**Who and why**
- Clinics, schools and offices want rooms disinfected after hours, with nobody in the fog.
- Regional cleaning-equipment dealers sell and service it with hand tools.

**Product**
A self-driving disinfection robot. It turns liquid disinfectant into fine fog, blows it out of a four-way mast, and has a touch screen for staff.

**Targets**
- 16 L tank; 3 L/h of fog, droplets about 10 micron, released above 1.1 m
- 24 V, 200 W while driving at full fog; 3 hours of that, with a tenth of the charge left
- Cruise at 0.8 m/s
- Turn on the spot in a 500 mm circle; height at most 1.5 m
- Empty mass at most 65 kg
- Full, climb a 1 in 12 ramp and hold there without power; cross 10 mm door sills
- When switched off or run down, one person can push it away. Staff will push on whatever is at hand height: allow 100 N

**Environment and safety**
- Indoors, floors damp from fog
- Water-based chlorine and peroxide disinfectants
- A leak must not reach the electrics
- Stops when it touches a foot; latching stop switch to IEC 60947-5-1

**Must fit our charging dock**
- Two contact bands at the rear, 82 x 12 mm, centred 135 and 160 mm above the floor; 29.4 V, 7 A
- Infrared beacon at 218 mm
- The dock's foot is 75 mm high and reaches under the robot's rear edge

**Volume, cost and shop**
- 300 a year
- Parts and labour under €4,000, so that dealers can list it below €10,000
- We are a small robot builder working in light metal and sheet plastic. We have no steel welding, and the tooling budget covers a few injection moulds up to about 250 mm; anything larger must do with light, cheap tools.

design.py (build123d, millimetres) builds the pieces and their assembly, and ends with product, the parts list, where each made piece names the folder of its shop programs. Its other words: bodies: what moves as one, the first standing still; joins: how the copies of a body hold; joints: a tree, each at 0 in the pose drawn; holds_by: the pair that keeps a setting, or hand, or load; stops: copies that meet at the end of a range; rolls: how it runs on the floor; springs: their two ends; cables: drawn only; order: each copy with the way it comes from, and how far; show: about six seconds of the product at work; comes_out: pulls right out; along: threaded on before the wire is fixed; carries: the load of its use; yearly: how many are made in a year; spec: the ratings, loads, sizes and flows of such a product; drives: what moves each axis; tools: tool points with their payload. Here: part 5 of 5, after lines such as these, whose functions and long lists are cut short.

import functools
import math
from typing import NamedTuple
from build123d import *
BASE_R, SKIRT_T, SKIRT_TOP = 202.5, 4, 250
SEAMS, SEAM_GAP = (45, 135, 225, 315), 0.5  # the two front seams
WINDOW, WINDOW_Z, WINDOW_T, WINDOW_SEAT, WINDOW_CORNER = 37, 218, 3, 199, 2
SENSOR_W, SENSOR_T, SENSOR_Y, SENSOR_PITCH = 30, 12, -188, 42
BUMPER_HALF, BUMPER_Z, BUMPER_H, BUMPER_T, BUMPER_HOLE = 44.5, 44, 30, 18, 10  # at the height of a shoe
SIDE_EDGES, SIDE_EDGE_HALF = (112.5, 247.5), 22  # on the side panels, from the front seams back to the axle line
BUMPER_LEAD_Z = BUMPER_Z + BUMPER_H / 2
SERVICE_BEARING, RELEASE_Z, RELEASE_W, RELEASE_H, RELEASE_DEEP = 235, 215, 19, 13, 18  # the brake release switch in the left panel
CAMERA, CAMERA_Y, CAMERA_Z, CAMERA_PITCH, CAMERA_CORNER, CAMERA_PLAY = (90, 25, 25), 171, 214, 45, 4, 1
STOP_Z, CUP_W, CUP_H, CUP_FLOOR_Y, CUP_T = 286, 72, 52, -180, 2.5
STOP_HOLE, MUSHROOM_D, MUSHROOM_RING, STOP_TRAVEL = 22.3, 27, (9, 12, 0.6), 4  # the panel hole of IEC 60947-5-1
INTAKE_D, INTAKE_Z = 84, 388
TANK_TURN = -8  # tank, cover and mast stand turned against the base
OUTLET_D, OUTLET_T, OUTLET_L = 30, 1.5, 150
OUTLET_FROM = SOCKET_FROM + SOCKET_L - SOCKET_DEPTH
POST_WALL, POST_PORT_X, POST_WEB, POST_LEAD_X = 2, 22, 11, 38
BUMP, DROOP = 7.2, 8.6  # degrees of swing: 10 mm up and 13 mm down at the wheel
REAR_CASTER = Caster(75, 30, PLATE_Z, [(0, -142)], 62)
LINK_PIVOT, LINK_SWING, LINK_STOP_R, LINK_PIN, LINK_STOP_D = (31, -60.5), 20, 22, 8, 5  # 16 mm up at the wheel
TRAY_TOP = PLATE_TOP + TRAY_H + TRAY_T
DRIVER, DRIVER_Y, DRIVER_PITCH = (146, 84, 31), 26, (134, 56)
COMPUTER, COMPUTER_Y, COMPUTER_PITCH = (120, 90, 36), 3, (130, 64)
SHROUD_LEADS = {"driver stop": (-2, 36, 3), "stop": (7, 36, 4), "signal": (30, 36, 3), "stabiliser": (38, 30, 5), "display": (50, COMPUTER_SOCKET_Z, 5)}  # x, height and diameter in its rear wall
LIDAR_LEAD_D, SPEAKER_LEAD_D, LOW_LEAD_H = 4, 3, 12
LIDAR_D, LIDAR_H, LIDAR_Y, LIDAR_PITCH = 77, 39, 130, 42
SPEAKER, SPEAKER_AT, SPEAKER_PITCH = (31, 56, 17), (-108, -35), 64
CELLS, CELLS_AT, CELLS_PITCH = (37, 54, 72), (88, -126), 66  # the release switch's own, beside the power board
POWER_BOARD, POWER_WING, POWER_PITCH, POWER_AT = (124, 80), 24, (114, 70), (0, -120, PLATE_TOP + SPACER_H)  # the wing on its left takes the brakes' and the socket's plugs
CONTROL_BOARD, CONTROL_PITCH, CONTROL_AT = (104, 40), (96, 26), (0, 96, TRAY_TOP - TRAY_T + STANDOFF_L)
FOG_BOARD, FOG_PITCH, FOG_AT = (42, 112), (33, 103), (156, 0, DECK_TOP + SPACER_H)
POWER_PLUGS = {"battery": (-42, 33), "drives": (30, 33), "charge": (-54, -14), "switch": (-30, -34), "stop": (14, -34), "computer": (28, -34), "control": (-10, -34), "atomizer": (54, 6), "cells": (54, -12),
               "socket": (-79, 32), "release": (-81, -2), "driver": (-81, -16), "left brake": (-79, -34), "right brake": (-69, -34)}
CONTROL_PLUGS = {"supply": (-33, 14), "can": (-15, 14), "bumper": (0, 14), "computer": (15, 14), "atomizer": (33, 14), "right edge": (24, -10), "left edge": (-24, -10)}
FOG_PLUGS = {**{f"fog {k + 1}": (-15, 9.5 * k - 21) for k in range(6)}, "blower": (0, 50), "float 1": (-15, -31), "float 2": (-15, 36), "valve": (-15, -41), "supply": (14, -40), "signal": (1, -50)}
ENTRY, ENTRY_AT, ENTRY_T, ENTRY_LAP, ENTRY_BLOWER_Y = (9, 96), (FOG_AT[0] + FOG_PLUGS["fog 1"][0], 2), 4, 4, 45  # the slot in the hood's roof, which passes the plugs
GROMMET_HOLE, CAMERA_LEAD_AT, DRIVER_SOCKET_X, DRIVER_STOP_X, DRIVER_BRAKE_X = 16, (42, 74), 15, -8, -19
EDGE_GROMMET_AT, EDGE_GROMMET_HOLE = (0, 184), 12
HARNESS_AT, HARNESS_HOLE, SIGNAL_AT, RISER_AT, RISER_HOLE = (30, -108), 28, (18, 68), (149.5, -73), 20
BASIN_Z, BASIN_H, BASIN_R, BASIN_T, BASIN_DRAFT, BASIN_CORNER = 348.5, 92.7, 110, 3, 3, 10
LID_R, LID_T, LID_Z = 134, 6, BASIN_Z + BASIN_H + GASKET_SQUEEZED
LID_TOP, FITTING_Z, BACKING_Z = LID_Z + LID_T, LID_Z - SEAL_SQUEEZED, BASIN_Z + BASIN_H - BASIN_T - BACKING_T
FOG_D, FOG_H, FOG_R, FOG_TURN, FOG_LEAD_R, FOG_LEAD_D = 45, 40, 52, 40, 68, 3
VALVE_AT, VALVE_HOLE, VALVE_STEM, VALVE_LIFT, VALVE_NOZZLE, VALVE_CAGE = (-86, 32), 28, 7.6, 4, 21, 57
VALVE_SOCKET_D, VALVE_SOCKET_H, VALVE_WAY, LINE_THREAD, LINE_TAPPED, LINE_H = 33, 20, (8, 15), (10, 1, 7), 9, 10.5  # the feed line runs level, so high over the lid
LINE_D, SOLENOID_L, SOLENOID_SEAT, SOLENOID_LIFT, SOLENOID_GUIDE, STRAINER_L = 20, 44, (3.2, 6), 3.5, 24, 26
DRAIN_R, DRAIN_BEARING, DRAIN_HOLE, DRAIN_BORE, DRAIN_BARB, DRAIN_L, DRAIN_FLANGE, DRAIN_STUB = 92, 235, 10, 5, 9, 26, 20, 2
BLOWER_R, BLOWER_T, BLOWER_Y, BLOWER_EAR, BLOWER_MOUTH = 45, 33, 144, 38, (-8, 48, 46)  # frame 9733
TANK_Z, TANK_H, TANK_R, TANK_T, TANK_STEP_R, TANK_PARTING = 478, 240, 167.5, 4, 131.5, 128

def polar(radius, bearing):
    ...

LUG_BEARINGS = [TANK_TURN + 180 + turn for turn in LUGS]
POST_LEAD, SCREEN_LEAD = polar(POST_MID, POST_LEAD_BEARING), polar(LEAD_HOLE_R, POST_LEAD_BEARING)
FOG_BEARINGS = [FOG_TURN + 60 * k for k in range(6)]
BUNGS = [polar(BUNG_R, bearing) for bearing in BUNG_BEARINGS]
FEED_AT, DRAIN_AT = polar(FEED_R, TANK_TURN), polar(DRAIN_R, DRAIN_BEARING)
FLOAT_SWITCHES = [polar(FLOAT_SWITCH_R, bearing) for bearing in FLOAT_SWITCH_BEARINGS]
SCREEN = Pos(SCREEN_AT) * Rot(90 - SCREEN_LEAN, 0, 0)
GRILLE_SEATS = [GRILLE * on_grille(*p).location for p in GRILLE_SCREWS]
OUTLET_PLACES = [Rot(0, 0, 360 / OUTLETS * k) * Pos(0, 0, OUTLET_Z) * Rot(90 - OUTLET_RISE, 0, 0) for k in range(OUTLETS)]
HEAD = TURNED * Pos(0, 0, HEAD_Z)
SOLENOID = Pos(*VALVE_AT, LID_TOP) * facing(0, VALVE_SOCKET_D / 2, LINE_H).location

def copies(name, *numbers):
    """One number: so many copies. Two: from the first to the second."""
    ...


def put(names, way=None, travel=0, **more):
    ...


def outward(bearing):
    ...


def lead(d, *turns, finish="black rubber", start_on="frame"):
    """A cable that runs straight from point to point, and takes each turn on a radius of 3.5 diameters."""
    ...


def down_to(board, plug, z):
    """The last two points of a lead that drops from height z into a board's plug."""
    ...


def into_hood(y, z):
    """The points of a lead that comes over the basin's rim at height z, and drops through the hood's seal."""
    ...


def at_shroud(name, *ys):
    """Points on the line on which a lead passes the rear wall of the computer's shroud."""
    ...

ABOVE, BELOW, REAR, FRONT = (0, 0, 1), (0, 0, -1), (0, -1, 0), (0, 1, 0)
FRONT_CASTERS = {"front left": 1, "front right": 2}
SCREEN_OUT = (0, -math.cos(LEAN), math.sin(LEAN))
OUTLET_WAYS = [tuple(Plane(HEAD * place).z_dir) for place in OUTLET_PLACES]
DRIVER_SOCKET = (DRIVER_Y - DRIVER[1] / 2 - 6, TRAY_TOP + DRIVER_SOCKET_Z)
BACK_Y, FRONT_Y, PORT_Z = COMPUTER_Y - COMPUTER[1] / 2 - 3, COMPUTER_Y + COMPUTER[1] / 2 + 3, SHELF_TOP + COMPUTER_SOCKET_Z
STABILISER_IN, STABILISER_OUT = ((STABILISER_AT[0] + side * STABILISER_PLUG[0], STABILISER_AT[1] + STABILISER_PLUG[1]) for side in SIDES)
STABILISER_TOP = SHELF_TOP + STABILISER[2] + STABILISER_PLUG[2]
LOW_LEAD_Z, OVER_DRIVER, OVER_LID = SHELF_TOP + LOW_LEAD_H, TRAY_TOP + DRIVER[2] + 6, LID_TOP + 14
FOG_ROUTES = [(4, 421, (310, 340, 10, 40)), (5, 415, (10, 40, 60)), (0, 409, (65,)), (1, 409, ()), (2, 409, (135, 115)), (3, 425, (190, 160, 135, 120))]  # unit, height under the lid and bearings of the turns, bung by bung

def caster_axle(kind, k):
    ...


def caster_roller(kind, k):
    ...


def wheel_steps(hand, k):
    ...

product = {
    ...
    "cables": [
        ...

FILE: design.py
        lead(4, *at_shroud("stop", CUP_FLOOR_Y + 36, -112), (24, -113, 262), (24, -113, 212), *down_to(POWER_AT, POWER_PLUGS["stop"], 175)),
        lead(3, *at_shroud("driver stop", CUP_FLOOR_Y + 36, -106), (22, -106, 260), (22, -106, DRIVER_SOCKET[1]), (DRIVER_STOP_X, -60, DRIVER_SOCKET[1]), (DRIVER_STOP_X, *DRIVER_SOCKET)),
        lead(4, (34, BACK_Y, PORT_Z), (34, -101, PORT_Z), (35, -101, 205), *down_to(POWER_AT, POWER_PLUGS["computer"], 160)),
        lead(3, (CELLS_AT[0] - CELLS[0] / 2, POWER_AT[1] + POWER_PLUGS["cells"][1], 150), *down_to(POWER_AT, POWER_PLUGS["cells"], 150)),
        lead(3, (0, SENSOR_Y + SENSOR_T, WINDOW_Z), (0, -100, WINDOW_Z), (26, -100, WINDOW_Z), (26, -100, PORT_Z), (18, -75, PORT_Z), (18, BACK_Y, PORT_Z)),
        lead(5, *down_to(POWER_AT, POWER_PLUGS["atomizer"], 180)[::-1], (SHROUD_LEADS["stabiliser"][0], -108, 218), *at_shroud("stabiliser", -108, -150), (SHROUD_LEADS["stabiliser"][0], -150, 312),
             (*STABILISER_IN, 312), (*STABILISER_IN, STABILISER_TOP), finish="red rubber"),
        lead(5, (*STABILISER_OUT, STABILISER_TOP), (*STABILISER_OUT, 376), *down_to(FOG_AT, FOG_PLUGS["supply"], 376), finish="red rubber"),
        lead(5, *at_shroud("display", BACK_Y, -140), (*POST_LEAD, PORT_Z), (*POST_LEAD, 818), (SCREEN * Pos(POST_LEAD_X, -25, -14)).position),
        lead(LIDAR_LEAD_D, (0, LIDAR_Y - 25, LOW_LEAD_Z), (0, FRONT_Y, LOW_LEAD_Z)),
        lead(4, (CAMERA_LEAD_AT[0], CAMERA_Y, CAMERA_Z), (*CAMERA_LEAD_AT, CAMERA_Z), (*CAMERA_LEAD_AT, LOW_LEAD_Z), (CAMERA_LEAD_AT[0], FRONT_Y, LOW_LEAD_Z)),
        lead(3, (0, BASE_R, BUMPER_LEAD_Z), (*EDGE_GROMMET_AT, BUMPER_LEAD_Z), (*EDGE_GROMMET_AT, TRAY_TOP + 3.5), (0, 140, TRAY_TOP + 3.5), (0, 140, OVER_DRIVER), *down_to(CONTROL_AT, CONTROL_PLUGS["bumper"], OVER_DRIVER)),
        *[lead(2, (*polar(BASE_R, bearing), BUMPER_LEAD_Z), (*polar(BASE_R - 8.5, bearing), BUMPER_LEAD_Z), (*polar(BASE_R - 8.5, bearing), 225), *down_to(CONTROL_AT, CONTROL_PLUGS[f"{hand} edge"], 225))
          for hand, bearing in zip(("right", "left"), SIDE_EDGES)],
        lead(3, (SIGNAL_AT[0], FRONT_Y, LOW_LEAD_Z), (*SIGNAL_AT, LOW_LEAD_Z), (*SIGNAL_AT, OVER_DRIVER), *down_to(CONTROL_AT, CONTROL_PLUGS["computer"], OVER_DRIVER)),
        lead(3, *down_to(CONTROL_AT, CONTROL_PLUGS["atomizer"], OVER_DRIVER)[::-1], (30, -110, OVER_DRIVER - 6), *at_shroud("signal", -110, -143), (30, -143, 317), (146.5, -68.5, 317), (146.5, -68.5, 364),
             *down_to(FOG_AT, FOG_PLUGS["signal"], 364)),
        lead(3, (CONTROL_PLUGS["can"][0], DRIVER_Y + DRIVER[1] / 2, TRAY_TOP + 24), *down_to(CONTROL_AT, CONTROL_PLUGS["can"], TRAY_TOP + 24)),
        lead(3, *down_to(POWER_AT, POWER_PLUGS["control"], OVER_DRIVER)[::-1], *down_to(CONTROL_AT, CONTROL_PLUGS["supply"], OVER_DRIVER)),
        lead(SPEAKER_LEAD_D, (SPEAKER_AT[0] + SPEAKER[0] / 2, SPEAKER_AT[1], LOW_LEAD_Z), (-COMPUTER[0] / 2, SPEAKER_AT[1], LOW_LEAD_Z)),
        *[lead(FOG_LEAD_D, (*polar(FOG_LEAD_R, FOG_BEARINGS[unit]), BASIN_Z + BASIN_T + FOG_H + 6), (*polar(FOG_LEAD_R, FOG_BEARINGS[unit]), z), *[(*polar(FOG_LEAD_R + 2, bearing), z) for bearing in turns], (*bung, z),
               (*bung, OVER_LID), *into_hood(FOG_PLUGS[f"fog {k}"][1], OVER_LID)) for k, (bung, (unit, z, turns)) in enumerate(zip(BUNGS, FOG_ROUTES), 1)],
        *[lead(2, (*p, FITTING_Z + 13), (*p, OVER_LID + 6), *into_hood(FOG_PLUGS[f"float {k}"][1], OVER_LID + 6)) for k, p in enumerate(FLOAT_SWITCHES, 1)],
        lead(2, *[(SOLENOID * Pos(-out, 0, SOLENOID_L / 2)).position for out in (LINE_D / 2, 60)], *[(*polar(146, bearing), LID_TOP + LINE_H) for bearing in range(290, 430, 20)],
             *into_hood(FOG_PLUGS["valve"][1], LID_TOP + LINE_H)),
        lead(2.5, (BLOWER_MOUTH[1], 160, INTAKE_Z), (78, 160, INTAKE_Z), (150, 98, 410), (ENTRY_AT[0], ENTRY_BLOWER_Y, 410), (ENTRY_AT[0], ENTRY_BLOWER_Y, 376), *down_to(FOG_AT, FOG_PLUGS["blower"], 364)),
    ],
    # Screws that join metal to metal are set with threadlocker; the axles' clamp bolts take 10 N m. The nuts on ABS have nylon inserts.
    # The threads of the solenoid valve and the strainer are sealed with PTFE tape.
    "order": [
        put("Bottom plate-1"),
        put(copies("Battery dowel", 4), ABOVE, 30), put(copies("Bracket dowel", 4), BELOW, 15), put([*copies("Motor grommet", 2), "Edge grommet-1"], ABOVE, 20),
        put(copies("Bump stop", 2), BELOW, 15), put(copies("Droop stop", 2), ABOVE, 15),
        put(copies("Upright", 4), ABOVE, 20), put(copies("Upright bolt", 8), BELOW, 30),
        put(copies("Pivot bracket", 2), BELOW, 20), put(copies("Bracket bolt", 8), BELOW, 85),
        *wheel_steps("left", 1), *wheel_steps("right", 2),
        put("Anti-roll leaf-1", BELOW, 20), put(copies("Leaf bolt", 4), BELOW, 20),
        put(["Caster plate-1", "Caster fork-1", *caster_axle("Caster", 1), *caster_roller("Caster", 1)], BELOW, 100),
        *[put([*[f"Front caster {part}-{k}" for part in ("stem", "fork", "link")], *copies("Front caster spring", 2 * k - 1, 2 * k), *caster_axle("Front caster", k), *caster_roller("Front caster", k)], BELOW, 100) for k in FRONT_CASTERS.values()],
        put(["Caster bolt-1", "Caster bolt-2", "Caster bolt-4"], BELOW, 115), put("Caster bolt-3", path=[[0, 0, -13], [0, -90, 0]]),
        put("Battery pad-1", ABOVE, 20), put("Battery-1", ABOVE, 140),
        {"group": "tray", "steps": [put("Tray-1"), put(copies("Standoff", 4), BELOW, 15), put("Battery pad-2", BELOW, 80)]},
        put("@tray", ABOVE, 140), put(copies("Tray screw", 4), ABOVE, 20),
        put("Motor driver-1", ABOVE, 60), put(copies("Driver screw", 4), ABOVE, 40),
        put(copies("Spacer", 4), ABOVE, 15), put("Power board-1", ABOVE, 130), put("Control board-1", ABOVE, 60), put(copies("Board screw", 8), ABOVE, 30),
        put("Release cells-1", ABOVE, 130), put(copies("Cells screw", 2), ABOVE, 80),
        put(copies("Suspension spring", 2), ABOVE, 20),
        {"group": "shelf", "steps": [
            put("Shelf-1"), put(copies("Spring seat", 3, 4), BELOW, 20), put(copies("Spring seat screw", 3, 4), BELOW, 20), put(["Harness grommet-1", *copies("Shelf grommet", 2)], ABOVE, 15),
            {"group": "camera", "steps": [put("Camera mount-1"), put("Depth camera-1", FRONT, 20), put(copies("Camera screw", 2), REAR, 30)]},
            put("@camera", BELOW, 20), put(copies("Mount screw", 2), BELOW, 45),
            put(copies("Deck post", 4), ABOVE, 20), put(copies("Deck post screw", 4), BELOW, 20)]},
        put("@shelf", ABOVE, 30), put(copies("Shelf screw", 8), ABOVE, 20), put("Downpipe-1", ABOVE, 170),
        put(["Computer-1", "Lidar-1", "Speaker-1", "Stabiliser-1"], ABOVE, 90), put("Antenna-1", REAR, 20),
        put(copies("Computer screw", 4) + copies("Lidar screw", 4) + copies("Speaker screw", 2) + copies("Stabiliser screw", 4), ABOVE, 45),
        put("Computer shroud-1", ABOVE, 50), put(copies("Shroud screw", 4), ABOVE, 50), put("Shroud seal-1", REAR, 10),
        {"group": "atomizer", "steps": [
            put("Deck-1"), put("Riser grommet-1", ABOVE, 15), put(["Lead bush-1", "Downpipe seal-1"], BELOW, 15), put("Deck rim-1", ABOVE, 15),
            put(["Screen post-1", *copies("Seat post", 4), *copies("Basin post", 6)], ABOVE, 20),
            put(copies("Screen post screw", 2) + copies("Seat post screw", 4) + copies("Basin post screw", 6), BELOW, 20),
            {"group": "ring", "steps": [
                put("Top ring-1"), put("Stop cup-1", FRONT, 30), put(["Stop switch-1", "Stop button-1"], REAR, 65), put("Stop nut-1", FRONT, 40)]},
            put("@ring", BELOW, 20), put(copies("Ring screw", 6), BELOW, 85),
            put(copies("Spacer", 5, 8), ABOVE, 15), put("Atomizer board-1", ABOVE, 160), put(copies("Board screw", 9, 12), ABOVE, 30),
            put("Blower stand-1", ABOVE, 20), put(copies("Stand screw", 2), ABOVE, 105), put("Blower-1", FRONT, 50), put(copies("Blower screw", 2), FRONT, 45), put("Intake gasket-1", FRONT, 10),
            {"group": "basin", "steps": [
                put("Basin-1"), put("Backing ring-1", BELOW, 100), put(["Drain spigot-1", "Drain elbow-1"], BELOW, 15), put(["Fog unit holder-1", "Overflow pipe-1"], ABOVE, 110), put(copies("Fog unit", 6), ABOVE, 110),
                put("Duckbill valve-1", BELOW, 25), put("Duckbill tie-1", in_place="tied"), put("Drain hose-1", outward(DRAIN_BEARING), 20), put("Hose tie-1", in_place="tied")]},
            put("Drain bracket-1", ABOVE, 15), put(copies("Drain bracket screw", 2), ABOVE, 40), put("Drain nut-1", outward(DRAIN_BEARING + 180), 20),
            put("@basin", ABOVE, 510), put("Drain coupling-1", outward(DRAIN_BEARING), 45), put("Hose tie-2", in_place="tied"),
            put("Basin gasket-1", ABOVE, 380), put(copies("Lid spacer", 6), ABOVE, 15),
            {"group": "lid", "steps": [
                put("Basin lid-1"), put("Valve socket-1", ABOVE, 15), put("Baffle-1", BELOW, 15), put(copies("Hatch stud", 4), BELOW, 30), put(copies("Stud nut", 4), ABOVE, 25),
                put(["Solenoid valve-1", "Solenoid plunger-1"], REAR, 15), put("Strainer-1", REAR, 15),
                put(["Valve seal-1", *copies("Float switch seal", 2)], BELOW, 10), put(["Feed valve-1", "Valve float-1"], BELOW, 35),
                put(["Float switch-1", "High level switch-1"], BELOW, 20), put(copies("Float switch nut", 2), ABOVE, 20), put(copies("Lead bung", 6), ABOVE, 15)]},
            put("@lid", ABOVE, 430), put(copies("Lid screw", 6), ABOVE, 20),
            {"group": "cup", "steps": [put("Feed cup-1"), put("Hose tail-1", (-1, 0, 0), 10), put("Feed O-ring-1", ABOVE, 15), put("Feed hose-1", (-1, 0, 0), 20), put("Hose tie-3", in_place="tied")]},
            put("@cup", REAR, 20), put("Hose tie-4", in_place="tied"), put("Cup keeper-1", ABOVE, 30), put(copies("Keeper screw", 2), ABOVE, 30),
            {"group": "hatch", "steps": [put("Hatch-1"), put("Mast socket-1", ABOVE, 20), put("Mast O-ring-1", ABOVE, 20)]},
            put("Hatch gasket-1", ABOVE, 25), put("@hatch", ABOVE, 40), put(copies("Hatch nut", 4), ABOVE, 20),
            {"group": "duct", "steps": [put("Air duct-1"), put("Blower gasket-1", BELOW, 10)]},
            put("@duct", ABOVE, 60), put(copies("Duct screw", 2), ABOVE, 30),
            put("Board hood-1", path=[[0, 0, 30], [70, 0, 0]]), put(copies("Hood screw", 2), ABOVE, 55), put("Lead seal-1", ABOVE, 15),
            put("Tank seat-1", ABOVE, 330), put(copies("Tank seat screw", 4), ABOVE, 20)]},
        # The leads between chassis and atomizer are plugged in while it hangs over the posts; its four screws go in through the tank seat.
        put("@atomizer", ABOVE, 270), put(copies("Deck post screw", 5, 8), ABOVE, 180),
        {"group": "middle", "steps": [
            put("Middle shell-1"), put("Air grille-1", FRONT, 20), put("Intake horn-1", REAR, 20),
            *[put(f"Grille {name}-{k}", Plane(seat).z_dir * side, 15) for name, side in (("screw", 1), ("nut", -1)) for k, seat in enumerate(GRILLE_SEATS, 1)]]},
        put("@middle", ABOVE, 490), put(copies("Cover lug", 3), ABOVE, 20), put(copies("Ledge screw", 2) + copies("Lug screw", 6), ABOVE, 25),
        {"group": "rear panel", "steps": [
            put("Rear panel-1"),
            {"group": "carrier", "steps": [
                put("Contact carrier-1"), put(copies("Charging strip", 2), REAR, 35), put(copies("Strip screw", 2), (-1, 0, 0), 20), put(copies("Strip screw", 3, 4), (1, 0, 0), 20),
                put(copies("Strip nut", 2), path=[[10, 0, 0], [0, 30, 0]]), put(copies("Strip nut", 3, 4), path=[[-10, 0, 0], [0, 30, 0]]),
                put("Dock sensor-1", FRONT, 20), put(copies("Sensor screw", 2), FRONT, 20)]},
            put("@carrier", FRONT, 40), put("Dark window-1", REAR, 10), put("Main switch-1", REAR, 20)]},
        {"group": "left panel", "steps": [put("Left panel-1"), put(["Release switch-1", "Charging socket-1"], outward(SERVICE_BEARING), 25), put("Socket nut-1", outward(SERVICE_BEARING + 180), 20)]},
        put("@rear panel", REAR, 80), put("Right panel-1", outward(90), 80), put("@left panel", outward(270), 80), put("Front panel-1", FRONT, 80), put("Safety edge-1", FRONT, 20),
        *[put(f"Side edge-{k}", outward(bearing), 20) for k, bearing in enumerate(SIDE_EDGES, 1)],
        *[put(copies("Skirt screw", 4 * k + 1, 4 * k + 4), outward(seam), 20) for k, seam in enumerate(SEAMS)],
        {"group": "tank", "steps": [
            put("Tank-1"), {"group": "spigot", "steps": [put("Tank spigot-1"), put(["Tank valve-1", "Tank valve poppet-1"], ABOVE, 25)]}, put("@spigot", BELOW, 15), put("Filler neck-1", ABOVE, 15)]},
        put("@tank", ABOVE, 360),
        {"group": "cover", "steps": [put("Upper shell-1"), put("Upper top-1", ABOVE, 15), put(copies("Top seal", 2), BELOW, 240), put("Level window-1", outward(180 + TANK_TURN), 10)]},
        put("@cover", ABOVE, 320), *[put(f"Cover screw-{k}", outward(bearing), 15) for k, bearing in enumerate(LUG_BEARINGS, 1)],
        {"group": "cap", "steps": [put("Filler cap-1"), put("Cap seal-1", BELOW, 20)]},
        put("@cap", ABOVE, 20),
        put("Screen back-1", ABOVE, 30), put(copies("Screen post screw", 3, 4), ABOVE, 30), put("Display-1", SCREEN_OUT, 30), put("Display gasket-1", SCREEN_OUT, 10), put("Bezel-1", SCREEN_OUT, 20),
        put(copies("Bezel screw", 4), [-v for v in SCREEN_OUT], 35),
        put("Mast-1", ABOVE, 500),
        {"group": "head", "steps": [put("Head-1"), *[put(f"{name}-{k}", way, 25) for name in ("Outlet socket", "Outlet") for k, way in enumerate(OUTLET_WAYS, 1)]]},
        put("@head", ABOVE, 35),
    ],
    "show": [
        {"move": {"rear swivel": -REAR_CASTER.swivel, "solenoid valve": SOLENOID_LIFT}, "seconds": 0.7},
        {"move": {"roll": 900, "rear caster": 1375, "feed valve": VALVE_LIFT}, "seconds": 2},
        {"move": {"front left link": LINK_SWING, "front right link": LINK_SWING}, "seconds": 0.3},
        {"move": {"front left link": 0, "front right link": 0, "left suspension": BUMP, "right suspension": BUMP}, "seconds": 0.3},
        {"move": {"left suspension": 0, "right suspension": 0}, "seconds": 0.3},
        {"move": {"rear swivel": 180 - REAR_CASTER.swivel, "front left swivel": 180, "front right swivel": -180, "feed valve": 0}, "seconds": 0.8},
        {"move": {"roll": 0, "rear caster": 2750}, "seconds": 2},
        {"move": {"stop": STOP_TRAVEL, "solenoid valve": 0}, "seconds": 0.3},
    ],
    "spec": {
        "size": [2 * (BASE_R + BUMPER_T), None, 1335], "grams": 55000, "volts": 24, "watts": 200, "run_hours": 3,  # driving, at the full 3 L/h, with a tenth of the charge left to reach the dock
        "flows": [
            {"of": "air", "bar": 0.002, "in": [0, BLOWER_Y + BLOWER_T - 3, INTAKE_Z], "out": (HEAD * OUTLET_PLACES[0] * Pos(0, 0, OUTLET_FROM + OUTLET_L - 5)).position, "bore": 12},
            *[{"of": "water", "bar": 0.03, "in": [*FEED_AT, TANK_Z + 30], "out": [VALVE_AT[0] + 25, VALVE_AT[1], LID_Z - 26], "open": {"solenoid valve": SOLENOID_LIFT, "feed valve": 0}, "shut": shut, "bore": 3}
              for shut in ({"solenoid valve": SOLENOID_LIFT, "feed valve": VALVE_LIFT}, {"solenoid valve": 0, "feed valve": 0})],
        ],
    },
}
